**Hand-over after the visit: control transformer for panel builders**

The customer builds machine control cabinets and needs a single-phase control isolation transformer to feed contactor coils. They would take 20,000 a year through their group. Works cost should stay under 60 euros.

**Electrical**
- 630 VA, 50/60 Hz, continuous, in 40 °C cabinet air. Hot spot 130 °C at most.
- Supply 230 or 400 V. Some sites run 15 V high or low and must be matched.
- Output 115 or 230 V, within 5% from no load to full load. The bench changes the voltage without disturbing the wire terminals.
- Some users earth one side of the output and others leave it floating. They change this with all covers on.
- Primary to secondary: 4 kV for one minute. Terminals: 5.5 mm clearance and 6.3 mm creepage, to each other and to earth. Earth path 0.1 ohm at most.
- The cabinet has fuses on both sides.

**Fitting**
- At most 230 long, 170 wide and 175 mm off the plate. At most 11 kg, since one fitter hangs it alone.
- The vertical plate already carries four M6 screws on 175 x 100 mm, started but not tight. They stay in.
- People will lift it by its top, whatever we tell them.

**Wiring**
- Flexible wire, 1 to 10 mm², with drivers preset to 1.2 N m.
- Finger-safe to IP2X when closed. Opening it takes a tool, and the wires stay connected. No screws may drop into the cabinet.

**Our side**
We are a transformer works with our own press and moulding shops. The winding room has spindle winders only, and the tool room will not build moulds with more than two side slides.

---

## What the numbers ask for

At 630 VA the output is 5.5 A at 115 V or 2.7 A at 230 V. With about 48 W of losses, the primary draws 678 / 230 = 2.9 A, or 1.7 A at 400 V. The mechanical cases are 1.2 N m on every terminal screw, the unit hanging on a vertical plate, and its whole weight, about 94 N, lifted by the top.

## Core and coil inside 175 mm and 11 kg

| Choice | Alternative | Why it loses |
|---|---|---|
| Stacked E and I sheets | Toroid | Spindle winders cannot wind a closed ring |
| Sheets lying flat | Sheets upright | 125 mm of core plus 62 mm of terminals on top is 187 mm, before any feet |
| Stack of 60 mm | Stack of 75 mm | Iron alone is 8.6 kg, which takes the whole unit to about 11 kg, with no slack |
| Copper wire | Aluminium, cheaper | Needs 1.6 times the section: about 29 mm of winding in 23 mm of room |
| Terminals at both ends | All ten across one end | 10 x 18.5 = 185 mm, wider than 170 |

The core is the standard EI 150: 150 x 125 mm, tongue 50, two windows of 25 x 75. The I bars are punched from the windows of the Es, so little sheet is wasted. That serves the cost aim.

Iron section is 50 x 60 mm. At 0.87 V a turn, flux density is 0.87 / (4.44 x 50 x 0.003 x 0.96) = 1.36 T, which M400-50A carries. At 60 Hz it falls to 1.13 T.

The primary has 478 turns with taps at 17, 34 and 282. From the tap at 17, 265 turns take 230 V and 461 take 400 V. The winding's start and the tap at 34 shift either by 15 V. Each secondary half has 138 turns: 138 x 230 / 265 = 120 V unloaded. Wire of 1.12 mm runs at 2.9 A/mm², and 0.8 mm wire above the 230 V tap at 3.4 A/mm².

All layers build up to 19.7 mm of the 22.95 mm over the former. That is 86%, which is tight but leaves 3.2 mm to the core's legs. Margin tape, 4.15 mm at each end, makes the way round the barrier 4.15 + 0.8 + 4.15 = 9.1 mm.

## A coil that hangs below its core

Flat sheets let the coil project 24 mm above and below the core. The base therefore lifts the core 35 mm, which leaves 10.6 mm of air under the bobbin. The core's sides stay bare to shed heat.

The foot at the secondary end has two keyholes and the other has open slots, so one slide takes the base under all four screws. With the secondary end up, weight holds it home. Even if one 35 mm leg took all 94 N, its 105 mm of steel beside the keyholes would see 94 x 35 / (105 x 2² / 6) = 47 N/mm², and DC01 yields from about 140.

Welding the core to the base would burn the coat. Four M5 bolts clamp terminal carriers, core and base together instead. Their heads sit on the carriers' plastic ears, so they close no turn round the flux. A fifth bolt, on the core's middle line, bonds the earth wire to core and base through metal only, once the varnish is cleaned off its seats.

## Clamping 1 to 10 mm² in one terminal

An M4 screw stands on a fixed brass bar and lifts a steel cage, which presses the wire up against the bar. Force is 1.2 / (0.2 x 0.004) = 1,500 N, and it closes through cage, screw and bar, not through plastic. The cage opens 10 mm and shuts to 0.2 mm. The bar leaves 0.25 mm at each side, so the wire stays in, though a single 0.2 mm strand could still enter the gap.

The screw has a long dog point. Turned past open it rises 1.1 mm and spins free. The cover stops its head at 1.4 mm, so it cannot fall out while the cover is on.

With the cover off, nothing else would hold a screw turned past open. So a plastic comb, the keeper, snaps into each carrier below the screw heads. Its 3.3 mm slots close round a 3 mm neck on each screw and stop the 4 mm thread after 1.5 mm. That is more than the 1.1 mm at which the screw spins free, so it never pushes on the keeper. At 1.2 N m the neck sees 16 x 1,200 / (3.14 x 3³) = 226 N/mm² in shear, and class 8.8 steel yields near 370.

A tunnel with a throat of 6.5 x 7.5 mm guards each clamp. It admits the wire but only the tip of a 12 mm test finger.

## Changing the output without touching a wire

Jumpers under the wire screws would disturb the terminals. Instead, two links push into holes in the secondary bars from above. On 2-3 and 4-5 they put the halves in parallel for 115 V. Side by side on 3-4 they put them in series for 230 V, so no link is left over.

A flat brass U with a blue grip joins earth to 0 V. It slides in from the front, through two of the cover's wire entries, and is clamped by terminals 1 and 2.

## Hood and covers

The core will run near 90 °C: 48 W over roughly 0.09 m² of core sides and base, at 10 W/m²K, is a 53 K rise. ABS would be cheaper but softens about there, so the hood is polycarbonate. Four barbs hold it under ledges on the carriers, 94 / 4 = 24 N each when someone lifts the hood evenly, or 47 N on each of two when they lift by one end. The barbs are out of reach until the terminal covers are off, and a blade in small slots frees those.

## Materials and processes at 20,000 a year

| Piece | Material | Process | What it asks |
|---|---|---|---|
| Base | Steel DC01, 2 mm | Stamped, powder coated | One thickness, bend reliefs, masked earth seats |
| E and I stacks | M400-50A, 0.5 mm | Stamped, welded, varnished | A groove for each bead |
| Bobbin | PA6-GF30 V0 | Injection moulded | Bore drafted from its middle |
| Windings, barrier, wrap, margins | Enamelled copper; film, paper and tape | Spindle wound, varnished | Layers square between flanges |
| Carriers | PA6-GF30 V0 | Injection moulded, two slides | Ribs all drafted one way |
| Keepers | PA6 V0 | Injection moulded | A window over each barb, for a straight pull |
| Hood, covers | PC V0 | Injection moulded; one slide for the cover | Catches reachable by a straight pull |
| Cages | Steel DC01, 1.5 mm | Stamped, tapped, case-hardened, zinc plated | Lapped ends for thread |
| Bars, earth link | Brass C260 | Stamped, tinned | Flat blanks, simple bends |
| Coupling links | Phosphor bronze, 0.8 mm | Stamped, tinned | Springs in the plane of the sheet |
| Link grip | PA6 V0 | Moulded over the link | Link held as an insert |
| Identity tag | Polyester film | Die cut | Round corners |

Bought: M5 x 80 socket screws, serrated flange nuts, spring and large washers, M4 x 20 screws with necks and dog points, made to order.

## Order of assembly

1. Wind the bobbin: primary, barrier, secondary halves, wrap, with margins alongside.
2. Push the E stack through, add the I stack, weld both sides, varnish and bake.
3. Set the core on the base.
4. Fill the carriers: cages from above, bars from behind, then each keeper with its five screws already in the slots. Drive the screws in.
5. Bolt carriers, core and base together; fit the earth bolt and its wire.
6. Solder the leads to the bars and test.
7. Add coupling links, hood, covers, earth link and tag.

## Check against the brief

| Target | Verdict |
|---|---|
| 230 x 170 x 175 mm | Met: 206 x 153 x 157 |
| 11 kg | Met: between 9 and 10 kg (iron 6.9, copper 1.7, base 0.5, the rest about 0.5) |
| 630 VA continuous, 130 °C hot spot | To be tested |
| 230 or 400 V supply, 15 V either way | Met: six inputs, 215 to 415 V |
| Output within 5% | 120 V unloaded is +4%; about 115 V at full load, to be tested |
| Output change without touching wire terminals | Met: push-in links |
| Earthed or floating output, covers on | Met: link slides out from the front |
| 4 kV, earth path 0.1 ohm | To be tested |
| 5.5 mm clearance, 6.3 mm creepage | To be tested; neighbouring cages are 7.5 mm apart with a wall between |
| Four M6 screws left in | Met: 7 mm keyholes and open slots on 175 x 100 mm |
| Lift by the top | To be tested |
| 1 to 10 mm² at 1.2 N m | Met on size: 10 mm² of strands is at most 5.1 mm thick, the throat 6.5 x 7.5 mm; clamping to be tested |
| IP2X | To be tested; estimated 2 mm short of metal at the outer poles |
| Tool to open, wires stay | Met: a blade frees the covers, whose entries are open below and lift off over the wires |
| No screws dropped | Met: the covers have no screws, and the keepers hold the terminal screws with a cover off |
| 60 euros | Not costed; served by the nested sheets, stamped metalwork and a hood mould without slides |
| Two slides, spindle winders | Met: two each for carriers and bobbin, fewer elsewhere; the coil is wound on its bobbin |

Trade-offs I accept, except for one point still open:
- The transformer is not short-circuit proof. A dead short draws about 160 A at 115 V, and the cabinet's fuses must clear it.
- The corner bolts clamp through plastic, which creeps; spring washers take up some of it. This one stays open: the clamp force left after long heat near 90 °C must be worked out and tested before release.
- A varnished coil cannot be repaired.

design.py (build123d, millimetres) builds the pieces and their assembly, and ends with product, the parts list, where each made piece names the folder of its shop programs. Its other words: bodies: what moves as one, the first standing still; joins: how the copies of a body hold; joints: a tree, each at 0 in the pose drawn; after: joints that move first; holds_by: the pair that keeps a setting, or hand, or load; flexible: thin and springy; stops: copies that meet at the end of a range; couples: gears, screws, belts and cables; order: each copy with the way it comes from, and how far; show: about six seconds of the product at work; comes_out: pulls right out; in_place: wound, tied or threaded where it sits; yearly: how many are made in a year; spec: the ratings, loads, sizes and flows of such a product; harnesses: wires and cables with their ends, holds and runs, cut to length. Part 1 of 2:

FILE: design.py
"""Single-phase control and isolation transformer, 630 VA, 230/400 V to 115/230 V. The secondary end is +X."""

import math
from functools import cache

from build123d import *


# Core: mates as EI core 150 (tongue a/3, windows a/6 x a/2); the sheets lie flat
CORE_W, STACK, SHEET = 150, 60, 0.5
TONGUE, LEG, WINDOW = CORE_W / 3, CORE_W / 6, CORE_W / 2
CORE_X = WINDOW / 2 + LEG
SEAM_W, SEAM_DEEP, BEAD_W = 7, 0.8, 4  # weld groove; its bead is drawn as part of the sheets
# Four M5 bolts clamp carriers, core and base. The carriers' ears insulate their heads, so that they close no turn round the flux
FIX_X, FIX_Y = CORE_X - LEG / 2, CORE_W / 2 - LEG / 2
FIX_D, FIX_L, FIX_HEAD, FIX_SOCKET, CLEAR_D = 5, 80, (8.5, 5), (4, 2.5), 5.5  # ISO 4762 bolts and their holes
WASHER, LARGE_WASHER = (5.1, 9.2, 1.2), (5.3, 15, 1)  # bore, diameter and thickness of spring and plain washers
NUT_AF, NUT_H, NUT_FLANGE = 8, 5, (11.8, 1)  # DIN 6923; the teeth under the flange are left out
EARTH_X, RING_T = 45, 0.8  # a fifth bolt bonds the ring terminal to core and base, through metal only
FIXINGS = [(x, y) for x in (FIX_X, -FIX_X) for y in (-FIX_Y, FIX_Y)]
BOLTS = [*FIXINGS, (EARTH_X, 0)]

# Base, for four M6 screws on 175 x 100. The far foot has open slots, which slide under their screws with the keyholes
BASE_T, BASE_R, BASE_H, BASE_L, BASE_W = 2, 2, 35, 206, 147
LEG_X, FOOT_BOW, FOOT_CORNER = 65, 280, 5
LIP_L, LIP_H, RELIEF = 118, 8, 2
KEY_X, KEY_Y, KEY_W, KEY_SLOT, KEY_H, KEY_CORNER, KEY_TOP_R = 89, 50, 21, 7, 12, 3, 1.5
KEY_TAPER = (71.5, 78.5)  # where the eye narrows to the slot
MID_SLOT_X, DART_Y, DART_R = 84, 25, 1  # darts stiffen each bend
COIL_HOLE = (77, 104, 4)  # length, width and corner of the seat's window
CORE_Z, TOP = BASE_H + STACK / 2, BASE_H + STACK

# Coil, 1.15 turns a volt (1.36 T at 50 Hz)
BORE_PLAY, TUBE, TUBE_R = 0.3, 1.9, 3  # mates as EI bobbin 150
BOBBIN_L, FLANGE, FLANGE_H, FLANGE_R, ROOT_R = 74.6, 2.4, 22.3, 10, 1
LEAD_PITCH, LEAD_SLOT, LEAD_ROOT, LEAD_D = 11, 3, 3.5, 2
FORMER = (TONGUE + BORE_PLAY + 2 * TUBE, STACK + BORE_PLAY + 2 * TUBE)
WRAP_L, WINDING_L = BOBBIN_L - 2 * FLANGE, 61.5  # margin tape fills the rest and gives 9 of creepage round the barrier
# Builds, from the former outward. Each holds its layers of grade 2 wire (1.217 and 0.884 across) with 0.05 of film on every layer
LAYERS = {"Primary 230 V winding": 7.6, "Primary 400 V winding": 2.8, "Barrier": 0.8,
          "Inner secondary winding": 3.9, "Outer secondary winding": 3.8, "Wrap": 0.8}
SECONDARY = dict(turns=138, wire=1.12, volts=120, amps=2.74)  # 3 layers of 46, film tripled between the halves; 115 V under load
WINDINGS = {"Primary 230 V winding": dict(turns=282, wire=1.12, volts=245, amps=2.9),  # 6 layers of 47, tapped at 17 and 34 turns
            "Primary 400 V winding": dict(turns=196, wire=0.8, volts=170, amps=1.7),  # 3 layers of 66
            "Inner secondary winding": SECONDARY, "Outer secondary winding": SECONDARY}
PRIMARIES, SECONDARIES = list(WINDINGS)[:2], list(WINDINGS)[2:]

# Hood; from here on, heights count from the top of the core
WALL, DRAFT, RIB_DRAFT, PLAY = 2, 1, 0.5, 0.25
HOOD_X, HOOD_Y, SKIRT, CROWN = 85, 76.5, 15, 61.5
LEAN = math.tan(math.radians(DRAFT))
BOW_R, CROWN_R, CORNER_R, EDGE_R = 290, 300, 7.5, 2.5
NOTCH_X = CORE_X + 0.5
REST_X, RIB_Y, RIB_T = 30, 71, 1  # ribs that stand on the core
BAY_X, BAY_Y, BAY_FLARE, BAY_R = 46.5, 54, 7, 2  # opening for a cover: inner edge, half width, angle of its sides, corner
RIM_T, RIM_Z, JAMB_Y = 1.5, 42, 51.5  # jambs behind the cover, and a rim under the roof
PITCH = 18.5
POLES = [k * PITCH for k in range(-2, 3)]
WALLS = [(k + 0.5) * PITCH for k in range(-3, 3)]
VENT_X, VENT_L, VENT_W, VENT_PAIR = 31, 20.5, 3.2, 7
PRY_AT, PRY_L, PRY_W = (POLES[1], POLES[4]), 3, 2.2  # a blade in these slots frees the covers' latches
TAG_AT, TAG_RECESS, TAG, TAG_T = (-10.5, 5.5), (10, 25, 0.8), (7, 15), 0.25
SILL = 9  # top of the wall under a cover
# Four square barbs hold the hood on the carriers. Their arms hang from the rims, out of reach while the covers are on
CATCH, CATCH_T, CATCH_PLAY = (1.4, 14, 7), 2.4, 0.15  # reach, width and height of a barb; its arm's thickness
CATCH_X, CATCH_Z = 62, 31

# Terminal: the M4 screw bears on the bar and lifts the cage, with 1500 N at 1.2 N m
SCREW_X, BAR_Z, OPENING = 67, 21, 10
SCREW_D, SCREW_L, THREAD, HEAD = 4, 20, 0.7, (8, 3.1)
DOG = (2.5, 2.25)  # turned on past open, the screw rises 1.1 and spins free on this point; its head has 1.4 of room
NECK = (3, 6.5)  # diameter and length of the waist under the head, for the keeper
CAGE_T, CAGE_R, CAGE_L, CAGE_W, CAGE_IN, CAGE_LAP = 1.5, 0.75, 8, 11, 12, 0.05
APRON_W, APRON_H = 6, 8  # shuts the entry under a raised cage
BAR_T, BAR_R, BAR_NOSE, BAR_BACK, BAR_LEG, EYE_D, EYE_Z = 1.5, 2, 6, 17, 12.5, 2.5, 30
BAR_W, SHUT = CAGE_W - 2 * (CAGE_T + PLAY), 0.2  # the bar fills the cage, which shuts to one strand's thickness on its corners
OPEN_Z, HEAD_Z = BAR_Z - SHUT - OPENING, BAR_Z + BAR_T + SCREW_L
LUG_X, LUG_OUT = (57, 61), 0.8  # the bar's lugs snap in between two posts and the pocket's back wall

# Coupling links push into the bars from above: 2-3 and 4-5 for 115 V, both side by side on 3-4 for 230 V
COUPLER_X, COUPLER_T, COUPLER_HOLE = sum(LUG_X) / 2, 0.8, (1.8, 3.8)
COUPLER_Z = (18, 34.5, 36, 48)  # tips, roots of the springs, underside and top of the bridge
SPRING_W, SPRING_GAP, SPRING_LEAD, PULL_D = 1.5, 1.2, (0.6, 2.5), 4  # each spring is bent 0.2 and presses with 7 N

# Terminal carrier
FLOOR, EAR_X, EAR_RIB_H, DIVIDER_X, POCKET_H, CARRIER_WALL = 2.5, (42, 68), 11, 53.5, 40, 1.8
POCKET_PLAY, SLOT_PLAY, CHUTE_W = 0.2, 0.1, 8
POCKET_X = (SCREW_X - CAGE_L / 2 - POCKET_PLAY, SCREW_X + CAGE_L / 2 + POCKET_PLAY)
CHUTE_X = POCKET_X[1] + CAGE_R + CAGE_T  # the apron runs in a chute behind the tunnel
FRONT_X = CHUTE_X + CARRIER_WALL
POST_X, POST_Y, POST_H = 54, (2.7, 6), 25
WING_T, WING_H, WING_LEAD = 3, 36, 1.5  # wings with ledges for the hood's barbs
# Keeper: a comb round the screws' necks, which stops a loose screw after 1.5. The carrier's back wall closes its slots
KEEPER_Z, KEEPER_SLOT, KEEPER_LEG = (37.5, 39.5), 3.3, (49.8, 1.2, 6)  # a leg's inner face, thickness and width
KEEPER_CATCH, LEDGE_Z = (0.6, 2.5, 3), 30  # barbs on the legs, under ledges on the carrier's outer ribs
THROAT, TUNNEL, FUNNEL_L, FUNNEL_FLARE = (6.5, 7.5), (11.6, 12.6), 1.8, 35  # takes 16 mm2; stops the IP2X finger short of the metal
THROAT_Z = BAR_Z - THROAT[1] / 2

# Terminal cover; its entries are open below, so that it lifts off over the wires and the earth link
PROUD, COVER_Z = 0.8, SILL + PLAY
LATCH, LATCH_AT, ARM_W, ARM_SLIT, BLADE_GAP = (1, 10, 5), POLES[:2] + POLES[3:], 11, 1.5, 3  # square barbs on spring arms
COVER_SKIRT = RIM_Z - CATCH_PLAY - LATCH[2]
WELL_D, WELL_DRAFT, WELL_OUT, SEAT_H = 9, 3.5, 11.5, 3.8  # the wells narrow to less than a screw's head
BARRIER_T, BARRIER_X = 1.3, 48  # barriers between the poles
HOOK_Z, HOOK_LEAD = 28, (2.5, 7)  # their hooks draw the cover in behind the carrier's walls
SLIT_X, SLIT_L, SLIT_W = 55, 8, 2.2
ENTRY_W, ENTRY_TOP, ENTRY_FLARE = 10.5, 23, 40
FACE_RIBS, FACE_RIB_L, FACE_RIB_H, FACE_RIB_OUT = (30, 37, 44), 86, 2.4, 1.2

# Earth link: its prongs are as wide as the bars and run in grooves at the top of the tunnels
LINK_X, LINK_L, LINK_T, LINK_R, BRIDGE_W = 87.5, 24.5, 1.2, 0.6, 3.1
GROOVE_PLAY, PIP_X, PIP_H = 0.15, (-13.5, -10.5), 0.2  # pips spring the prongs apart and hold the loosened link
SLEEVE_W, GRIP_T, GRIP_H = BAR_W + 1.6, LINK_T + 1.6, 4.5  # the plate only stands upward, clear of the wires
GRIP_W = PITCH + SLEEVE_W
GRIP_X = (-3.9, -1.7, 0.8)  # notch, back and face of the plate, from the link's outer edge


def block(x0, x1, y0, y1, z0, z1, draft=0.0):
    """A rib or pad with these sizes at z0, drafted towards z1."""
    with BuildPart() as pad:
        with BuildSketch(Plane.XY.offset(z0)):
            with Locations(((x0 + x1) / 2, (y0 + y1) / 2)):
                Rectangle(abs(x1 - x0), abs(y1 - y0))
        extrude(amount=z1 - z0, taper=draft)
    return pad.part


def strip(points, thickness, radius):
    """Section of a bent strip about its middle line."""
    with BuildSketch() as section:
        with BuildLine():
            FilletPolyline(*points, radius=radius + thickness / 2)
        trace(line_width=thickness)
    return section.sketch


def keyhole(x_in):
    """Plan of a keyhole from x_in outward."""
    with BuildSketch() as hole:
        side = [(x_in, KEY_W / 2), (KEY_TAPER[0], KEY_W / 2), (KEY_TAPER[1], KEY_SLOT / 2), (KEY_X, KEY_SLOT / 2)]
        with BuildLine():
            FilletPolyline(*side, radius=KEY_CORNER)
            mirror(about=Plane.XZ)
            CenterArc((KEY_X, 0), KEY_SLOT / 2, -90, 180)
            Line((x_in, -KEY_W / 2), (x_in, KEY_W / 2))
        make_face()
    return hole.sketch


def base_plan():
    """Outline of the base from above, with the open slots of the feet."""
    with BuildSketch() as plan:
        corner = (BASE_L / 2 - FOOT_BOW + math.sqrt(FOOT_BOW**2 - BASE_W**2 / 4), BASE_W / 2)
        with BuildLine():
            ThreePointArc((corner[0], -corner[1]), (BASE_L / 2, 0), corner)
            Line(corner, (-corner[0], corner[1]))
            add([edge.rotate(Axis.Z, 180) for edge in edges()])
        make_face()
        with Locations((BASE_L / 2, 0), *[(-BASE_L / 2, y) for y in (-KEY_Y, 0, KEY_Y)]):
            SlotCenterToCenter(BASE_L - 2 * MID_SLOT_X, KEY_SLOT, mode=Mode.SUBTRACT)
        fillet([v for v in plan.vertices() if abs(v.X) > KEY_X], FOOT_CORNER)
    return plan.sketch


def darts(offset):
    """V-shaped darts across the bends of the legs; offset 0 is the dent, BASE_T the ridge behind it."""
    side, corners = 10, [((LEG_X + BASE_R, BASE_T + BASE_R), 0), ((LEG_X - BASE_T - BASE_R, BASE_H - BASE_T - BASE_R), 180)]
    with BuildPart() as dart:
        with BuildSketch(Plane((0, 0, 0), x_dir=(1, 0, 1), z_dir=(1, 0, -1))):
            with Locations((-BASE_T - DART_R - (side / 2 - DART_R) * math.sqrt(2), 0)):
                RectangleRounded(side + 2 * offset, side + 2 * offset, DART_R + offset, rotation=45)
        extrude(amount=side, both=True)
        if offset:
            with Locations((-BASE_R - BASE_T / 2, 0, -BASE_R - BASE_T / 2)):
                Box(side, 2 * side, side, align=(Align.MIN, Align.CENTER, Align.MIN), mode=Mode.INTERSECT)
    return [[Rot(Z=end) * Pos(x, y, z) * Rot(Y=turn) * dart.part for end in (0, 180) for y in (-DART_Y, DART_Y)] for (x, z), turn in corners]


def make_base():
    t, leg, seat, lip = BASE_T / 2, LEG_X - BASE_T / 2, BASE_H - BASE_T / 2, (CORE_W - BASE_T) / 2
    with BuildPart() as base:
        with BuildSketch(Plane.XZ):
            add(strip([(-BASE_L / 2, t), (-leg, t), (-leg, seat), (leg, seat), (leg, t), (BASE_L / 2, t)], BASE_T, BASE_R))
        extrude(amount=BASE_W / 2, both=True)
        extrude(base_plan(), BASE_H, dir=(0, 0, 1), mode=Mode.INTERSECT)
        with BuildSketch():  # room for the lips and their bend reliefs
            with GridLocations(0, CORE_W, 1, 2):
                Rectangle(LIP_L + 2 * RELIEF, 2 * (BASE_T + BASE_R + RELIEF / 2))
        extrude(amount=BASE_H, mode=Mode.SUBTRACT)
        with BuildSketch(Plane.YZ):
            add(strip([(-lip, BASE_H - LIP_H), (-lip, seat), (lip, seat), (lip, BASE_H - LIP_H)], BASE_T, BASE_R))
        extrude(amount=LIP_L / 2, both=True)
        with BuildSketch():
            RectangleRounded(*COIL_HOLE)
            with Locations(*BOLTS):
                Circle(CLEAR_D / 2)
        extrude(amount=BASE_H, mode=Mode.SUBTRACT)
        with BuildPart(mode=Mode.PRIVATE) as key:  # runs through the bend and up the leg
            extrude(keyhole(LEG_X - 2 * BASE_T), KEY_H, dir=(0, 0, 1))
            fillet(key.edges().filter_by(Axis.X).group_by(Axis.Z)[-1].group_by(Axis.X)[0], KEY_TOP_R)
        with GridLocations(0, 2 * KEY_Y, 1, 2):
            add(key.part, mode=Mode.SUBTRACT)
        add(sum(darts(BASE_T), []))
        add(sum(darts(0), []), mode=Mode.SUBTRACT)
    return base.part


def lamination():
    """Outline of E and I together, with the grooves and beads of the two welds."""
    with BuildSketch() as sheet:
        Rectangle(2 * CORE_X, CORE_W)
        with GridLocations(0, TONGUE + LEG, 1, 2):
            Rectangle(WINDOW, LEG, mode=Mode.SUBTRACT)
        with Locations((WINDOW / 2, 0)):
            with GridLocations(0, CORE_W, 1, 2):
                Rectangle(SEAM_W, 2 * SEAM_DEEP, mode=Mode.SUBTRACT)
            with GridLocations(0, CORE_W - 2 * SEAM_DEEP, 1, 2):
                Ellipse(BEAD_W / 2, SEAM_DEEP / 2)
        with Locations(*BOLTS):
            Circle(CLEAR_D / 2, mode=Mode.SUBTRACT)
    return sheet.sketch


def make_stack(keep):
    """Keep.BOTTOM gives the E stack, Keep.TOP the I stack."""
    with BuildPart() as stack:
        extrude(lamination(), STACK / 2, both=True)
        split(bisect_by=Plane.YZ.offset(WINDOW / 2), keep=keep)
    return stack.part


def bobbin_bore():
    """The bore widens from the middle to both ends."""
    with BuildPart() as bore:
        with BuildSketch(Plane.YZ):
            Rectangle(TONGUE + BORE_PLAY, STACK + BORE_PLAY)
        extrude(amount=BOBBIN_L / 2, taper=-RIB_DRAFT)
        mirror(about=Plane.YZ)
    return bore.part


def make_bobbin():
    y, z = FORMER[0] / 2, FORMER[1] / 2
    with BuildPart() as bobbin:
        with BuildSketch(Plane.YZ):
            lean = z * math.tan(math.radians(RIB_DRAFT))
            Polygon((y, 0), (y - lean, z), (lean - y, z), (-y, 0), align=None)
            fillet(vertices().group_by(Axis.Y)[-1], TUBE_R)
        extrude(amount=BOBBIN_L / 2 - FLANGE / 2, both=True)
        with BuildPart(mode=Mode.PRIVATE) as flange:
            add(block(WRAP_L / 2, BOBBIN_L / 2, -y - FLANGE_H, y + FLANGE_H, 0, z + FLANGE_H, RIB_DRAFT))
            fillet(flange.edges().filter_by(Axis.X).group_by(Axis.Z)[-1], FLANGE_R)
        with PolarLocations(0, 2):
            add(flange.part)
        fillet([e for e in bobbin.edges() if abs(abs(e.center().X) - WRAP_L / 2) < 0.5 and 1 < e.center().Z < z + 0.1 and abs(e.center().Y) < y + 0.1], ROOT_R)
        mirror(about=Plane.XY)
        add(bobbin_bore(), mode=Mode.SUBTRACT)
        with BuildSketch(Plane.XY.offset(STACK / 2 + LEAD_ROOT)):  # slots for the leads
            with GridLocations(0, LEAD_PITCH, 1, 5):
                Rectangle(2 * BOBBIN_L, LEAD_SLOT)
        extrude(amount=FLANGE_H, taper=-DRAFT, mode=Mode.SUBTRACT)
    return bobbin.part


def build_under(name):
    """Thickness of all that is wound before this layer."""
    return sum(list(LAYERS.values())[: list(LAYERS).index(name)])


def lead_height(name):
    """Height of a winding's leads over the coil's axis."""
    return FORMER[1] / 2 + build_under(name) + LAYERS[name] / 2


def coil_ring(first, last):
    """Section of the layers from first to last."""
    with BuildSketch() as ring:
        for build, mode in ((build_under(last) + LAYERS[last], Mode.ADD), (build_under(first), Mode.SUBTRACT)):
            RectangleRounded(FORMER[0] + 2 * build, FORMER[1] + 2 * build, TUBE_R + build, mode=mode)
    return ring.sketch


def make_layer(name):
    """A winding or its insulation, as the room that it fills."""
    with BuildPart() as layer:
        with BuildSketch(Plane.YZ):
            add(coil_ring(name, name))
        extrude(amount=(WINDING_L if name in WINDINGS else WRAP_L) / 2, both=True)
    return layer.part


def make_margin(windings):
    """Tape between two windings and a flange. It is wound over the sleeved leads, whose room is drawn as holes"""
    with BuildPart() as margin:
        with BuildSketch(Plane.YZ.offset(WINDING_L / 2)):
            add(coil_ring(*windings))
        extrude(amount=(WRAP_L - WINDING_L) / 2)
        if windings == PRIMARIES:
            chamfer(margin.faces().sort_by(Axis.X)[-1].inner_wires()[0].edges(), ROOT_R)
        with BuildSketch(Plane.YZ):
            with Locations(*[(0, lead_height(name)) for name in windings]), GridLocations(LEAD_PITCH, 0, len(POLES), 1):
                Circle(LEAD_D / 2)
        extrude(amount=WRAP_L, mode=Mode.SUBTRACT)
    return margin.part


def front(y, z, inset=0.0):
    """X of the hood's bowed end."""
    return HOOD_X - BOW_R + math.sqrt((BOW_R - inset - (z + SKIRT) * LEAN) ** 2 - y**2)


@cache
def hood_body(inset=0.0, lift=0.0):
    """The form that hood and covers share: bowed ends under a crowned top."""
    y = HOOD_Y - inset
    x = front(y, -SKIRT, inset)
    with BuildPart() as body:
        with BuildSketch(Plane.XY.offset(-SKIRT)) as plan:
            with BuildLine():
                ThreePointArc((x, -y), (HOOD_X - inset, 0), (x, y))
                Line((x, y), (-x, y))
                add([edge.rotate(Axis.Z, 180) for edge in edges()])
            make_face()
            fillet(plan.vertices(), CORNER_R - inset)
        extrude(amount=SKIRT + CROWN + 2, taper=DRAFT)
        with BuildSketch(Plane.YZ):
            with Locations((0, CROWN + lift - CROWN_R)):
                Circle(CROWN_R - inset)
        extrude(amount=HOOD_X + 1, both=True, mode=Mode.INTERSECT)
        fillet(body.faces().sort_by(Axis.Z)[-1].edges(), max(EDGE_R - inset, 0.5))
    return body.part


def bay_edge(x, z, inset=0.0):
    """X of the opening's inner edge at height z, and its half width at x."""
    return BAY_X + (CROWN - z) * LEAN + inset, BAY_Y + z * LEAN - inset + (x - BAY_X) * math.tan(math.radians(BAY_FLARE))


@cache
def bay(inset=0.0, z0=0.0, draft=DRAFT):
    """The room of a terminal cover, open upward and to the front."""
    side = [(x, bay_edge(x, z0, inset)[1]) for x in (bay_edge(0, z0, inset)[0], HOOD_X + 10)]
    with BuildPart() as room:
        with BuildSketch(Plane.XY.offset(z0)) as plan:
            Polygon(*[(x, -y) for x, y in side], *side[::-1], align=None)
            fillet(plan.vertices().group_by(Axis.X)[0], max(BAY_R - inset, 1))
        extrude(amount=CROWN + 2 - z0, taper=-draft)
    return room.part


def barb(catch, width, height):
    """A catch on a wall at x = 0. Its square holding face lies at z = 0, its lead-in below."""
    with BuildPart() as hook:
        with BuildSketch(Plane.XZ):
            Polygon((-1, 0), (-1, -height), (-0.2, -height), (catch + PLAY, -0.8), (catch + PLAY, 0), align=None)
        extrude(amount=width / 2, both=True)
    return hook.part


def channel(catch, width, height):
    """A shallow channel that leaves a barb's holding face open upward."""
    return block(-0.1, catch + 2 * PLAY, -width / 2 - PLAY, width / 2 + PLAY, 0, height, -RIB_DRAFT)


def catches():
    """Places of the hood's barbs, under the sides of its rim."""
    return [Pos(CATCH_X, side * bay_edge(CATCH_X, CATCH_Z)[1], CATCH_Z) * Rot(Z=side * (BAY_FLARE - 90)) for side in (1, -1)]


def hood_channels():
    return [place * channel(*CATCH[:2], RIM_Z - CATCH_Z) for place in catches()]


def rim_cuts():
    """Under each small slot a gap lets a blade through to the latch; the other latches meet ramps and need no tool"""
    x = bay_edge(0, RIM_Z)[0]
    with BuildPart() as cuts:
        with BuildSketch(Plane.XZ):
            Polygon((x - LATCH[0], RIM_Z), (x + PLAY, RIM_Z), (x + PLAY, RIM_Z + 2 * LATCH[2]), align=None)
            mirror(about=Plane.YZ)
        ramps = extrude(amount=ARM_W / 2 + 1, both=True, mode=Mode.PRIVATE)
        gap = block(-x - PLAY, x + PLAY, -BLADE_GAP / 2, BLADE_GAP / 2, RIM_Z, CROWN + 2, RIB_DRAFT)
        add([Pos(0, y) * (gap if y in PRY_AT else ramps) for y in LATCH_AT])
    return cuts.part


def vents():
    """Vent slots, and the small slots beside the covers."""
    with BuildPart() as slots:
        with BuildSketch(Plane.XY.offset(CROWN - 3 * WALL)):
            with GridLocations(2 * VENT_X, PITCH, 2, len(POLES)), GridLocations(0, VENT_PAIR, 1, 2):
                SlotOverall(VENT_L - 0.2, VENT_W - 0.2)
            with Locations(*[(end * (BAY_X - RIM_T - PRY_L / 2), y) for end in (1, -1) for y in PRY_AT]):
                SlotOverall(PRY_L, PRY_W)
        extrude(amount=8, taper=-DRAFT)
    return slots.part


def rebate():
    """What the hood leaves free for a cover, in front of the jambs and above them."""
    return [bay(0, SILL) - hood_body(WALL + PLAY), bay(0, COVER_SKIRT - PLAY)]


def tag_seat():
    return Pos(0, 0, CROWN - CROWN_R) * Rot(X=-math.degrees(TAG_AT[1] / CROWN_R)) * Pos(TAG_AT[0], 0, CROWN_R - TAG_RECESS[2])


def make_hood():
    with BuildPart() as hood:
        for x, z in ((REST_X, 0), (NOTCH_X + RIB_T / 2, -SKIRT)):  # ribs on the core's top, and beside its ends
            with BuildSketch(Plane.XY.offset(z)):
                with GridLocations(2 * x, RIB_Y + HOOD_Y, 2, 2):
                    Rectangle(RIB_T, HOOD_Y - RIB_Y)
            extrude(amount=CROWN - z, taper=-RIB_DRAFT)
        jambs = (bay(-RIM_T, SILL) - hood_body(WALL + PLAY + RIM_T)) - block(0, 2 * HOOD_X, -JAMB_Y, JAMB_Y, SILL, CROWN + 2, -DRAFT)
        arm = block(-CATCH_T, 0, -CATCH[1] / 2, CATCH[1] / 2, -CATCH[2], CROWN - CATCH_Z, -RIB_DRAFT) + barb(*CATCH)
        with PolarLocations(0, 2):
            add(bay(-RIM_T, RIM_Z) + jambs + [place * arm for place in catches()])
        add(rim_cuts(), mode=Mode.SUBTRACT)
        add(hood_body(WALL / 2), mode=Mode.INTERSECT)
        add(hood_body() - hood_body(WALL))
        add(block(-NOTCH_X, NOTCH_X, -2 * HOOD_Y, 2 * HOOD_Y, -SKIRT, 0, RIB_DRAFT), mode=Mode.SUBTRACT)
        with PolarLocations(0, 2):
            add(rebate() + hood_channels(), mode=Mode.SUBTRACT)
        add(vents(), mode=Mode.SUBTRACT)
        with BuildSketch(tag_seat()):
            RectangleRounded(*TAG_RECESS[:2], 0.5)
        extrude(amount=1, mode=Mode.SUBTRACT)
    return hood.part


def make_tag():
    with BuildPart() as tag:
        with BuildSketch():
            RectangleRounded(*TAG, 0.5)
        extrude(amount=TAG_T)
    return tag.part


def entries():
    """Wire entries, flared outward from the mouths of the carrier's tunnels."""
    with BuildPart() as mouths:
        for y in POLES:
            with BuildSketch(Plane.YZ.offset(front(y, THROAT_Z, WALL - 0.5))) as outline:
                with Locations((y, ENTRY_TOP)):
                    RectangleRounded(ENTRY_W, ENTRY_TOP - SILL + 2, 1, align=(Align.CENTER, Align.MAX))
            extrude(amount=WALL + 0.8, taper=-ENTRY_FLARE)
            extrude(outline.sketch, -3, taper=DRAFT)
    return mouths.part


def wells():
    """Screwdriver wells, and the pair of slits behind each."""
    with BuildPart() as bores:
        with BuildSketch(Plane.XY.offset(CROWN + 2)):
            with GridLocations(0, PITCH, 1, len(POLES)), Locations((SCREW_X, 0)):
                Circle(WELL_D / 2)
        extrude(amount=HEAD_Z + SEAT_H - CROWN - 2, taper=WELL_DRAFT)
        with BuildSketch(Plane.XY.offset(CROWN + 2)):
            with GridLocations(0, PITCH, 1, len(POLES)), Locations((SLIT_X, 0)), GridLocations(0, VENT_PAIR, 1, 2):
                SlotOverall(SLIT_L, SLIT_W)
        extrude(amount=-4 * WALL, taper=DRAFT)
    return bores.part


def latches():
    """Places of the cover's barbs under the hood's rim."""
    return [Pos(bay_edge(0, RIM_Z, PLAY)[0], y, RIM_Z - CATCH_PLAY) * Rot(Z=180) for y in LATCH_AT]


def cover_channels():
    return [place * channel(LATCH[0], ARM_W + 1, CROWN + 2 - RIM_Z) for place in latches()]


def barriers():
    """They stand on the carrier's walls and hook behind them; three are notched, and keep the coupling links down."""
    with BuildPart() as walls:
        with GridLocations(0, PITCH, 1, len(WALLS)):
            add(block(BARRIER_X, HOOD_X, -BARRIER_T / 2, BARRIER_T / 2, COVER_Z, CROWN + 2, -RIB_DRAFT))
        with BuildSketch(Plane.XZ):
            Polygon((0, 0), (FRONT_X + 1.5, 0), (FRONT_X + 0.5, POCKET_H), (DIVIDER_X + 0.1, POCKET_H), (DIVIDER_X, HOOK_Z + HOOK_LEAD[1]),
                    (DIVIDER_X - HOOK_LEAD[0], HOOK_Z), (0, HOOK_Z), align=None)
        extrude(amount=BAY_Y, both=True, mode=Mode.SUBTRACT)
        with Locations(*[(COUPLER_X, y) for y in WALLS[2:5]]):
            add(block(-1.3, 1.3, -WALL, WALL, POCKET_H, COUPLER_Z[-1] + 2 * PLAY, DRAFT), mode=Mode.SUBTRACT)
    return walls.part


def make_cover():
    with BuildPart() as cover:
        add(bay(PLAY, COVER_SKIRT) - bay(PLAY + RIM_T, COVER_SKIRT, -RIB_DRAFT))
        with Locations(*[(BAY_X, y) for y in LATCH_AT]), GridLocations(0, ARM_W + ARM_SLIT, 1, 2):  # slits free the latches' arms
            add(block(-1, 4, -ARM_SLIT / 2, ARM_SLIT / 2, COVER_SKIRT, CROWN + 2, RIB_DRAFT), mode=Mode.SUBTRACT)
        add(barriers())
        with BuildSketch(Plane.XY.offset(HEAD_Z)):
            with GridLocations(0, PITCH, 1, len(POLES)), Locations((SCREW_X, 0)):
                Circle(WELL_OUT / 2)
        extrude(amount=CROWN + 2 - HEAD_Z, taper=-DRAFT)
        add(hood_body(WALL / 2, PROUD), mode=Mode.INTERSECT)
        add((hood_body(0, PROUD) - hood_body(WALL, PROUD)) & bay(PLAY, COVER_Z))
        with BuildSketch(Plane.XY.offset(HEAD_Z)):  # seats that keep the screws captive
            with GridLocations(0, PITCH, 1, len(POLES)), Locations((SCREW_X, 0)):
                Circle(HEAD[0] / 2 + PLAY)
        extrude(amount=SEAT_H, taper=DRAFT, mode=Mode.SUBTRACT)
        for z in FACE_RIBS:
            with BuildSketch(Plane.XY.offset(z)):
                with Locations((HOOD_X - BOW_R, 0)):
                    Circle(front(0, z, -FACE_RIB_OUT) - HOOD_X + BOW_R)
                    Circle(front(0, z, WALL / 2) - HOOD_X + BOW_R, mode=Mode.SUBTRACT)
                with Locations((HOOD_X, 0)):
                    Rectangle(HOOD_X, FACE_RIB_L, mode=Mode.INTERSECT)
            extrude(amount=FACE_RIB_H / 2, both=True)
        add([place * barb(*LATCH) for place in latches()])
        add([wells(), entries(), *cover_channels()], mode=Mode.SUBTRACT)
    return cover.part


def throats():
    """Bores of the tunnels: a funnel, a throat, and grooves for a prong of the earth link."""
    with BuildPart() as bores:
        with BuildSketch(Plane.YZ.offset(CHUTE_X - 0.5)):
            with Locations((0, THROAT_Z)), GridLocations(PITCH, 0, len(POLES), 1):
                RectangleRounded(*THROAT, 0.5)
        extrude(amount=HOOD_X - CHUTE_X, taper=-RIB_DRAFT)
        with BuildSketch(*[Plane.YZ.shift_origin((0, y, THROAT_Z)).offset(front(y, THROAT_Z, WALL + PLAY) - FUNNEL_L) for y in POLES]):
            RectangleRounded(*THROAT, 0.5)
        extrude(amount=FUNNEL_L + 1, taper=-FUNNEL_FLARE)
        with BuildSketch(Plane.YZ.offset(CHUTE_X - 0.5)):
            with Locations((0, BAR_Z - LINK_T / 2)), GridLocations(PITCH, 0, len(POLES), 1):
                Rectangle(BAR_W + 2 * GROOVE_PLAY, LINK_T + 2 * GROOVE_PLAY)
        extrude(amount=HOOD_X - CHUTE_X)
    return bores.part


def bar_slots():
    """Ways for the bars through posts and back wall; the lead-in lets the lugs spread the posts."""
    y = BAR_W / 2 + SLOT_PLAY
    side = [(POST_X - 1, y + 1.5 * LUG_OUT), (LUG_X[0] - 1, y), (POCKET_X[0] + 0.5, y)]
    with BuildPart() as slots:
        with BuildSketch(Plane.XY.offset(BAR_Z - SLOT_PLAY)):
            with GridLocations(0, PITCH, 1, len(POLES)):
                Polygon(*[(x, -y) for x, y in side], *side[::-1], align=None)
        extrude(amount=BAR_T + 2 * SLOT_PLAY)
    return slots.part


def wing_notches():
    """Room for the hood's barbs, under the ledges of the wings."""
    y = bay_edge(CATCH_X, CATCH_Z)[1]
    return [block(POST_X - 1, CATCH_X + WING_T, side * (y - CATCH[0] - 3 * PLAY), side * (y + 1), CATCH_Z - CATCH[2] - 1, CATCH_Z + CATCH_PLAY) for side in (1, -1)]


def keeper_seat():
    """A notch for the keeper across the walls, and room for its barbs, which the front slide forms."""
    y = KEEPER_LEG[0]
    return [block(*POCKET_X, -BAY_Y, BAY_Y, KEEPER_Z[0], POCKET_H + 1, -RIB_DRAFT),
            *[block(SCREW_X - CARRIER_WALL, SCREW_X + CARRIER_WALL, side * (y - KEEPER_CATCH[0] - 2 * PLAY), side * y, LEDGE_Z - KEEPER_CATCH[2] - 1, LEDGE_Z) for side in (1, -1)]]


def make_carrier():
    (back, nose), wall, ear = POCKET_X, CARRIER_WALL, RIB_Y - 0.6
    guide, chute = (PITCH - CAGE_W) / 2 - POCKET_PLAY, CHUTE_W / 2

    def rib(x0, x1, half, top):
        return block(x0, x1, -half, half, FLOOR, top, RIB_DRAFT)

    with BuildPart() as tunnels:
        with BuildSketch(Plane.YZ.offset(FRONT_X - wall / 2)):
            with Locations((0, THROAT_Z)), GridLocations(PITCH, 0, len(POLES), 1):
                RectangleRounded(*TUNNEL, 1.5)
        extrude(amount=HOOD_X - FRONT_X, taper=DRAFT)
        add(hood_body(WALL + PLAY), mode=Mode.INTERSECT)
    with BuildPart() as wings:
        add(block(CATCH_X - WING_T / 2, CATCH_X + WING_T / 2, WALLS[-1], bay_edge(CATCH_X, CATCH_Z)[1], FLOOR, WING_H, RIB_DRAFT))
        chamfer(wings.edges().group_by(Axis.Z)[-1].sort_by(Axis.Y)[-1], WING_LEAD)
        mirror(about=Plane.XZ)
    with BuildPart() as carrier:
        with BuildSketch():
            edge = WALLS[-1] + guide + 2
            side = [(DIVIDER_X - 1, edge - 2), (EAR_X[0], edge + 4), (EAR_X[0], ear), (EAR_X[1], ear), (FRONT_X, edge)]
            Polygon(*[(x, -y) for x, y in side], *side[::-1], align=None)
            with Locations(*FIXINGS[:2]):
                Circle(CLEAR_D / 2, mode=Mode.SUBTRACT)
        extrude(amount=FLOOR)
        with GridLocations(0, PITCH, 1, len(WALLS)):  # walls between the pockets, with the ribs that guide the cages
            add([rib(DIVIDER_X, nose + wall / 2, wall / 2, POCKET_H), rib(SCREW_X - wall / 2, SCREW_X + wall / 2, guide, POCKET_H)])
        add([rib(LUG_X[1], back, ear - 1, EAR_RIB_H),  # stiffens the ears
             rib(LUG_X[1], back, WALLS[-1], POCKET_H), rib(nose, nose + wall, WALLS[-1] + wall / 2, POCKET_H),
             rib(SCREW_X - wall / 2, SCREW_X + wall / 2, WALLS[-1], OPEN_Z - CAGE_T)])  # stops the cages
        with GridLocations(0, PITCH, 1, len(POLES)):
            add(rib(nose + wall / 2, FRONT_X, chute + wall + 0.5, POCKET_H))
            add(block(nose - 0.5, CHUTE_X, -chute, chute, FLOOR, POCKET_H, -RIB_DRAFT), mode=Mode.SUBTRACT)
            add([block(POST_X, LUG_X[0], s * POST_Y[0], s * POST_Y[1], FLOOR, POST_H, RIB_DRAFT) for s in (1, -1)])
        add([tunnels.part, wings.part])
        with Locations(*[(COUPLER_X, y) for y in WALLS[2:5]]):  # seats of the coupling links
            add(block(-1, 1, -wall, wall, COUPLER_Z[2], POCKET_H, -DRAFT), mode=Mode.SUBTRACT)
        add([throats(), bar_slots(), *wing_notches(), *keeper_seat()], mode=Mode.SUBTRACT)
    return carrier.part


def make_keeper():
    """A comb with a barbed leg at each end. Its slots are open to the back, where the screws slide in."""
    (z0, z1), (y, t, width), face = KEEPER_Z, KEEPER_LEG, LEDGE_Z - CATCH_PLAY
    places = [Pos(SCREW_X, side * y, face) * Rot(Z=-90 * side) for side in (1, -1)]
    with BuildPart() as keeper:
        add(block(POCKET_X[0] + SLOT_PLAY, POCKET_X[1] - SLOT_PLAY, -y - t, y + t, z0, z1, -RIB_DRAFT))
        add([block(SCREW_X - width / 2, SCREW_X + width / 2, side * y, side * (y + t), face - KEEPER_CATCH[2], z1, -RIB_DRAFT) for side in (1, -1)])
        add([place * barb(*KEEPER_CATCH) for place in places])
        with BuildSketch(Plane.XY.offset(z0)):
            with GridLocations(0, PITCH, 1, len(POLES)), Locations((SCREW_X - CAGE_L / 2, 0)):
                SlotCenterToCenter(CAGE_L, KEEPER_SLOT)
        extrude(amount=z1 - z0, taper=-RIB_DRAFT, mode=Mode.SUBTRACT)
        add([place * channel(*KEEPER_CATCH[:2], z1 + 1 - face) for place in places], mode=Mode.SUBTRACT)
    return keeper.part


def cage_line():
    """Middle line of the cage's strip; its ends lap at the top, and under load they jam the screw against shaking loose."""
    y, low, high = (CAGE_W - CAGE_T) / 2, -CAGE_T / 2, CAGE_IN + CAGE_T / 2
    over = high + CAGE_T + CAGE_LAP
    return [(y - CAGE_T / 2 - CAGE_R, high), (-y, high), (-y, low), (y, low), (y, over), (-y, over)]


def apron_line():
    """Middle line of the apron, bent down from the front of the cage's floor."""
    x = CAGE_L / 2 + CAGE_R + CAGE_T / 2
    return [(0, -CAGE_T / 2), (x, -CAGE_T / 2), (x, -APRON_H)]


def make_cage():
    with BuildPart() as cage:
        with BuildSketch(Plane.YZ):
            add(strip(cage_line(), CAGE_T, CAGE_R))
        extrude(amount=CAGE_L / 2, both=True)
        with BuildSketch(Plane.XZ):
            add(strip(apron_line(), CAGE_T, CAGE_R))
        extrude(amount=APRON_W / 2, both=True)
        with Locations((0, 0, CAGE_IN - 1)):  # M4
            Cylinder(SCREW_D / 2, 4 * CAGE_T, align=(Align.CENTER, Align.CENTER, Align.MIN), mode=Mode.SUBTRACT)
    return cage.part


def bar_line():
    """Middle line of the bar, from the top of its solder tail to its nose at the tunnel."""
    leg = BAR_T / 2 - BAR_BACK
    return [(leg, BAR_LEG), (leg, BAR_T / 2), (BAR_NOSE, BAR_T / 2)]


def make_bar():
    with BuildPart() as bar:
        with BuildSketch(Plane.XZ):
            add(strip(bar_line(), BAR_T, BAR_R))
        extrude(amount=BAR_W / 2, both=True)
        with BuildSketch():  # lugs, and the hole for the coupling links
            with Locations((COUPLER_X - SCREW_X, 0)):
                Rectangle(LUG_X[1] - LUG_X[0], BAR_W + 2 * LUG_OUT)
                hole = RectangleRounded(*COUPLER_HOLE, 0.1, mode=Mode.PRIVATE)
        extrude(amount=BAR_T)
        extrude(hole, BAR_T, mode=Mode.SUBTRACT)
        with BuildSketch(Plane.YZ.offset(-BAR_BACK)):  # solder eye
            with Locations((0, EYE_Z - BAR_Z)):
                Circle(EYE_D / 2)
        extrude(amount=BAR_T, mode=Mode.SUBTRACT)
    return bar.part


def coupler_outline():
    """A bridge with two split legs, in Y and Z."""
    (tip, root, seat, top), (lead, lead_h) = COUPLER_Z, SPRING_LEAD
    inner, outer = SPRING_GAP / 2, SPRING_GAP / 2 + SPRING_W
    spring = [(outer, tip + lead_h), (outer - lead, tip), (inner, tip), (inner, root)]
    leg = [(outer, top), *spring, *[(-y, z) for y, z in spring[::-1]], (-outer, seat)]
    side = [(PITCH / 2 + y, z) for y, z in leg]
    return side + [(-y, z) for y, z in side[::-1]]


def make_coupler():
    with BuildPart() as coupler:
        with BuildSketch(Plane.YZ) as plate:
            Polygon(*coupler_outline(), align=None)
            fillet(plate.vertices(), COUPLER_T / 2)
            with Locations((0, COUPLER_Z[-1] - PULL_D)):  # eye to pull it by
                Circle(PULL_D / 2, mode=Mode.SUBTRACT)
        extrude(amount=COUPLER_T / 2, both=True)
    return coupler.part


def link_outline():
    """A flat U with a prong for each of two neighbouring terminals."""
    outer, inner = (PITCH + BAR_W) / 2, (PITCH - BAR_W) / 2
    pip = [(PIP_X[0] - 1, inner), *[(x, inner - PIP_H) for x in PIP_X], (PIP_X[1] + 1, inner)]
    side = [(0, outer), (-LINK_L, outer), (-LINK_L, inner), *pip, (-BRIDGE_W, inner)]
    return side + [(x, -y) for x, y in side[::-1]]


def make_link():
    with BuildPart() as link:
        with BuildSketch() as plan:
            Polygon(*link_outline(), align=None)
            fillet(plan.vertices(), LINK_R)
        extrude(amount=LINK_T / 2, both=True)
    return link.part


def make_grip():
    notch, plate, face = GRIP_X
    with BuildPart() as grip:
        with BuildSketch() as plan:
            with Locations(((notch + face) / 2, 0)):
                Rectangle(face - notch, GRIP_W)
            for y in POLES[:2]:  # each sleeve reaches the mouth of its tunnel
                with Locations((front(y + SLEEVE_W / 2, BAR_Z, WALL) - LINK_X, y - WALLS[1])):
                    Rectangle(face - notch, SLEEVE_W, align=(Align.MIN, Align.CENTER))
            fillet(plan.vertices(), 0.6)
        extrude(amount=GRIP_T / 2, taper=DRAFT)
        mirror(about=Plane.XY)
        add(block(plate, face, -GRIP_W / 2, GRIP_W / 2, 0, GRIP_H, 2 * DRAFT))
        fillet(grip.edges().filter_by(Axis.X).group_by(Axis.Z)[-1], 2)
        add(make_link(), mode=Mode.SUBTRACT)
    return grip.part


def make_screw():
    """Pan head with a cross recess, a neck for the keeper, and a long dog point."""
    r, rim, top, tip = SCREW_D / 2, HEAD[0] / 2, HEAD[1], -SCREW_L
    with BuildPart() as screw:
        with BuildSketch(Plane.XZ):
            with BuildLine():
                Polyline((0.6 * rim, top), (0, top), (0, tip), (DOG[0] / 2, tip), (DOG[0] / 2, tip + DOG[1]), (r, tip + DOG[1]), (r, -NECK[1]), (NECK[0] / 2, -NECK[1]), (NECK[0] / 2, 0), (rim, 0), (rim, 0.45 * top))
                RadiusArc((rim, 0.45 * top), (0.6 * rim, top), -0.6 * rim)
            make_face()
        revolve(axis=Axis.Z)
        with BuildSketch(Plane.XZ) as wing:
            Polygon((-r, top), (-0.7, 1), (0.7, 1), (r, top), align=None)
        with PolarLocations(0, 2, angular_range=180):
            add(extrude(wing.sketch, 0.5, both=True, mode=Mode.PRIVATE), mode=Mode.SUBTRACT)
    return screw.part


def make_bolt():
    with BuildPart() as bolt:
        Cylinder(FIX_HEAD[0] / 2, FIX_HEAD[1], align=(Align.CENTER, Align.CENTER, Align.MIN))
        Cylinder(FIX_D / 2, FIX_L, align=(Align.CENTER, Align.CENTER, Align.MAX))
        ends = bolt.edges().filter_by(GeomType.CIRCLE).sort_by(Axis.Z)
        chamfer([ends[0], ends[-1]], 0.5)
        with BuildSketch(Plane.XY.offset(FIX_HEAD[1])):
            RegularPolygon(FIX_SOCKET[0] / 2, 6, major_radius=False)
        extrude(amount=-FIX_SOCKET[1], mode=Mode.SUBTRACT)
    return bolt.part


def make_nut():
    with BuildPart() as nut:
        with BuildSketch():
            RegularPolygon(NUT_AF / 2, 6, major_radius=False)
        extrude(amount=NUT_H)
        add(make_washer(FIX_D, *NUT_FLANGE))
        Hole(FIX_D / 2)
    return nut.part


def make_washer(bore, d, thickness):
    with BuildPart() as washer:
        with BuildSketch():
            Circle(d / 2)
            Circle(bore / 2, mode=Mode.SUBTRACT)
        extrude(amount=thickness)
    return washer.part


def make_spring_washer():
    with BuildPart() as washer:
        add(make_washer(*WASHER))
        with Locations(Location((WASHER[1] / 2, 0, WASHER[2] / 2), (30, 0, 0))):  # the slanting split
            Box(WASHER[1] / 2, 0.3, 4 * WASHER[2], mode=Mode.SUBTRACT)
    return washer.part


# Terminals 1 to 5 are earth, 0, 0', 115, 115'; 6 to 10 are +15, 0, -15, 230, 400. Each is (end, y, lift of its shut cage).
# The earth link lies under bars 1 and 2. The coupling links are set for 115 V.
EARTHED, COUPLED = (1, 2), ((2, 3), (4, 5))
TERMINALS = [(1, y, OPENING - LINK_T * (n in EARTHED)) for n, y in enumerate(POLES, 1)] + [(-1, y, OPENING) for y in POLES]
LINK_Z = TOP + BAR_Z - LINK_T / 2


def terminal(end, y, z):
    return Location((end * SCREW_X, y, TOP + z), (0, 0, 90 - 90 * end))

if __name__ == "__main__":
    coil, ends = Pos(0, 0, CORE_Z), [Pos(0, 0, TOP), Pos(0, 0, TOP) * Rot(Z=180)]
    carrier, cover, cage, bar = make_carrier(), make_cover(), make_cage(), make_bar()
    screw, keeper, bolt, nut = make_screw(), make_keeper(), make_bolt(), make_nut()
    washer, large_washer, coupler = make_spring_washer(), make_washer(*LARGE_WASHER), make_coupler()
    primary_margin, secondary_margin = make_margin(PRIMARIES), make_margin(SECONDARIES)
    seats = [Pos(x, y, TOP + FLOOR + LARGE_WASHER[2]) for x, y in FIXINGS] + [Pos(EARTH_X, 0, TOP + RING_T)]
    heads = [seat * Pos(0, 0, WASHER[2]) for seat in seats]
    assembly = Compound(children=[
        make_base(),  # Base-1
        coil * make_stack(Keep.BOTTOM),  # E stack-1
        coil * make_stack(Keep.TOP),  # I stack-1
        coil * make_bobbin(),  # Bobbin-1
        coil * make_layer("Primary 230 V winding"),  # Primary 230 V winding-1
        coil * make_layer("Primary 400 V winding"),  # Primary 400 V winding-1
        coil * make_layer("Barrier"),  # Barrier-1
        coil * make_layer("Inner secondary winding"),  # Inner secondary winding-1
        coil * make_layer("Outer secondary winding"),  # Outer secondary winding-1
        coil * make_layer("Wrap"),  # Wrap-1
        *[coil * Rot(Z=turn) * primary_margin for turn in (0, 180)],  # Primary margin
        *[coil * Rot(Z=turn) * secondary_margin for turn in (0, 180)],  # Secondary margin
        *[end * carrier for end in ends],  # Terminal carrier
        *[end * keeper for end in ends],  # Keeper
        *[Pos(x, y, TOP + FLOOR) * large_washer for x, y in FIXINGS],  # Large washer
        *[seat * washer for seat in seats],  # Spring washer
        *[head * bolt for head in heads[:4]],  # Core screw
        heads[4] * bolt,  # Earth screw-1
        *[Pos(x, y, BASE_H - BASE_T) * Rot(X=180) * nut for x, y in BOLTS],  # Flange nut
        *[terminal(end, y, BAR_Z) * bar for end, y, lift in TERMINALS],  # Terminal bar
        *[terminal(end, y, OPEN_Z + lift) * cage for end, y, lift in TERMINALS],  # Cage
        *[terminal(end, y, HEAD_Z) * screw for end, y, lift in TERMINALS],  # Terminal screw
        *[Pos(COUPLER_X, WALLS[n], TOP) * coupler for n, _ in COUPLED],  # Coupling link
        Pos(LINK_X, WALLS[1], LINK_Z) * make_link(),  # Earth link-1
        Pos(LINK_X, WALLS[1], LINK_Z) * make_grip(),  # Link grip-1
        Pos(0, 0, TOP) * make_hood(),  # Hood-1
        *[end * cover for end in ends],  # Terminal cover
        Pos(0, 0, TOP) * tag_seat() * make_tag(),  # Tag-1
    ])


def lead(net, winding, slot, number, length, up=0):
    """A sleeved lead from the end of a winding, through a slot of the bobbin, to the eye of a terminal bar."""
    end, y, _ = TERMINALS[number - 1]
    z = CORE_Z + lead_height(winding)
    # Taps and the ends of odd layers cross back, sleeved, on top of the coil, outside the core's windows; their humps are left out
    return {"name": f"{winding} to terminal {number}", "after": "Earth screw-1",
            "ends": {"coil": {"on": f"{winding}-1", "by": "lead", "at": [end * WINDING_L / 2, slot * LEAD_PITCH, z], "out": [end, 0, 0]},
                     "bar": {"on": f"Terminal bar-{number}", "by": "solder", "at": [end * (SCREW_X - BAR_BACK), y, TOP + EYE_Z + up], "out": [-end, 0, 0]}},
            "runs": [["coil", length, "bar"]],
            "wires": [[net, "coil.1", "bar.1", "1 mm2 PTFE 600 V white", WINDINGS[winding]["amps"]]]}


def copies(name, numbers):
    return [f"{name}-{n}" for n in numbers]


def block_of(carrier, numbers):
    """Steps that fill a terminal carrier."""
    behind = {"from": [-TERMINALS[numbers[0] - 1][0], 0, 0], "travel": 25}
    return [{"group": f"loaded keeper {carrier}", "steps": [{"put": [f"Keeper-{carrier}"]}, {"put": copies("Terminal screw", numbers), **behind}]},
            {"group": f"block {carrier}", "steps": [{"put": [f"Terminal carrier-{carrier}"]}, {"put": copies("Cage", numbers), **DOWN},
                                                    {"put": copies("Terminal bar", numbers), **behind}, {"put": [f"@loaded keeper {carrier}"], **DOWN}]},
            {"put": [f"@block {carrier}"], **DOWN}]


DOWN, UP, FROM_FRONT = {"from": [0, 0, 1], "travel": 100}, {"from": [0, 0, -1], "travel": 50}, {"from": [1, 0, 0], "travel": 40}
COIL = [f"{name}-1" for name in ("Bobbin", *LAYERS)]
MARGINS = {"Bobbin-1": copies("Primary margin", (1, 2)), "Barrier-1": copies("Secondary margin", (1, 2))}  # by what they are wound on
WOUND = [copy for layer in COIL for copy in (layer, *MARGINS.get(layer, []))]
NUMBERS = range(1, len(TERMINALS) + 1)
TURN = 360 / THREAD  # degrees of a screw for each mm of its cage
LOOSE = {"screw 1": -2 * TURN, "screw 2": -2 * TURN}
product = {
    "name": "Single-phase control and isolation transformer, 630 VA",
    "yearly": 20000,
    "pieces": {
        "Base": {"folder": "base", "material": "steel DC01", "finish": "#2456d0 paint"},
        "E stack": {"folder": "e_stack", "material": "electrical steel M400-50A", "finish": "#2b2b29 varnish"},
        "I stack": {"folder": "i_stack", "material": "electrical steel M400-50A", "finish": "#2b2b29 varnish"},
        "Bobbin": {"folder": "bobbin", "material": "PA6-GF30 V0", "finish": "black plastic"},
        "Primary 230 V winding": {"folder": "primary_230", "material": "copper winding", "finish": "copper"},
        "Primary 400 V winding": {"folder": "primary_400", "material": "copper winding", "finish": "copper"},
        "Barrier": {"folder": "barrier", "material": "insulation winding", "finish": "#e6dcb8 plastic"},
        "Inner secondary winding": {"folder": "inner_secondary", "material": "copper winding", "finish": "copper"},
        "Outer secondary winding": {"folder": "outer_secondary", "material": "copper winding", "finish": "copper"},
        "Wrap": {"folder": "wrap", "material": "insulation winding", "finish": "#2b2b29 plastic"},
        "Primary margin": {"folder": "primary_margin", "material": "insulation winding", "finish": "#e6dcb8 plastic"},
        "Secondary margin": {"folder": "secondary_margin", "material": "insulation winding", "finish": "#e6dcb8 plastic"},
        "Terminal carrier": {"folder": "carrier", "material": "PA6-GF30 V0", "finish": "#b8b5a8 plastic"},
        "Keeper": {"folder": "keeper", "material": "PA6 V0", "finish": "#b8b5a8 plastic"},
        "Core screw": {"bought": "ISO4762 M5x80"},
        "Earth screw": {"bought": "ISO4762 M5x80"},
        "Flange nut": {"bought": "serrated flange nut M5, class 8, zinc plated, DIN 6923", "material": "steel, class 8", "finish": "zinc steel", "grams": 2.1,
                       "threads": [{"male": False, "d": FIX_D, "pitch": 0.8, "from": [0, 0, 0], "to": [0, 0, NUT_H]}]},
        "Spring washer": {"bought": "spring lock washer M5, DIN 127 B, 5.1 x 9.2 x 1.2", "material": "zinc steel", "finish": "zinc steel", "grams": 0.4},
        "Large washer": {"bought": "large or penny washer ISO7093 M5, 15 x 1, zinc steel", "material": "mild steel", "finish": "zinc steel", "grams": 1.2},
        "Terminal bar": {"folder": "bar", "material": "brass C260", "finish": "tin"},
        "Cage": {"folder": "cage", "material": "steel DC01", "finish": "zinc steel",
                 "threads": [{"male": False, "d": SCREW_D, "pitch": THREAD, "from": [0, 0, CAGE_IN], "to": [0, 0, CAGE_IN + 2 * CAGE_T + CAGE_LAP]}]},
        "Terminal screw": {"bought": "pan head screw M4 x 20 with 3 mm neck and long dog point (ISO 4753 LD), class 8.8", "material": "zinc steel", "finish": "zinc steel", "grams": 2.3,
                           "threads": [{"male": True, "d": SCREW_D, "pitch": THREAD, "from": [0, 0, -NECK[1]], "to": [0, 0, DOG[1] - SCREW_L]}]},
        "Coupling link": {"folder": "coupling_link", "material": "phosphor bronze", "finish": "tin", "flexible": True},
        "Earth link": {"folder": "earth_link", "material": "brass C260", "finish": "tin"},
        "Link grip": {"folder": "grip", "material": "PA6 V0", "finish": "#2f62c8 plastic"},
        "Hood": {"folder": "hood", "material": "PC V0", "finish": "#dcdccb plastic"},
        "Terminal cover": {"folder": "cover", "material": "PC V0", "finish": "smoke grey clear"},
        "Tag": {"folder": "tag", "material": "polyester film", "finish": "white plastic"},
    },
    "bodies": {"frame": ["Base-1"], "link": ["Earth link-1", "Link grip-1"],
               **{f"screw {n}": [f"Terminal screw-{n}"] for n in NUMBERS}, **{f"cage {n}": [f"Cage-{n}"] for n in NUMBERS}},
    "joins": [["E stack-1", "I stack-1", "weld"],  # TIG without filler, down the two outer grooves
              *[[inner, outer, "glue"] for inner, outer in zip(COIL, COIL[1:])], ["Bobbin-1", "E stack-1", "glue"],
              *[[tape, under, "glue"] for under, tapes in MARGINS.items() for tape in tapes],
              *[[f"Terminal bar-{n}", f"Terminal carrier-{1 + (end < 0)}", "snap"] for n, (end, y, lift) in zip(NUMBERS, TERMINALS)],
              *[[f"Coupling link-{k}", f"Terminal bar-{n}", "clamp"] for k, pair in enumerate(COUPLED, 1) for n in pair],
              *[[f"Keeper-{n}", f"Terminal carrier-{n}", "snap"] for n in (1, 2)],
              *[["Hood-1", f"Terminal carrier-{n}", "snap"] for n in (1, 2)], *[[f"Terminal cover-{n}", "Hood-1", "snap"] for n in (1, 2)],
              ["Link grip-1", "Earth link-1", "overmould"], ["Tag-1", "Hood-1", "glue"]],
    "joints": [*[joint for n, (end, y, lift) in zip(NUMBERS, TERMINALS) for joint in (
        {"name": f"screw {n}", "type": "hinge", "on": "frame", "moves": f"screw {n}", "at": [end * SCREW_X, y, TOP + HEAD_Z], "axis": [0, 0, -1],
         "range": [-lift * TURN, 0], "holds_by": [f"Terminal screw-{n}", f"Cage-{n}"]},
        {"name": f"cage {n}", "type": "slide", "on": "frame", "moves": f"cage {n}", "at": [end * SCREW_X, y, TOP + BAR_Z], "axis": [0, 0, 1],
         "range": [-lift, 0]})],
        {"name": "link", "type": "slide", "on": "frame", "moves": "link", "at": [SCREW_X, WALLS[1], LINK_Z], "axis": [1, 0, 0], "range": [0, 25],
         "comes_out": True, "after": LOOSE, "holds_by": ["Cage-1", "Earth link-1"]}],
    "stops": [stop for n, (end, y, lift) in zip(NUMBERS, TERMINALS) for stop in (
        {"joint": f"cage {n}", "at": -lift, "between": [f"Cage-{n}", f"Terminal carrier-{1 + (end < 0)}"]},
        {"joint": f"cage {n}", "at": 0, "between": [f"Cage-{n}", "Earth link-1" if n in EARTHED else f"Terminal bar-{n}"]})],
    "couples": [{"follows": f"cage {n}", "drive": f"screw {n}", "ratio": 1 / TURN, "between": [f"Cage-{n}", f"Terminal screw-{n}"]} for n in NUMBERS],
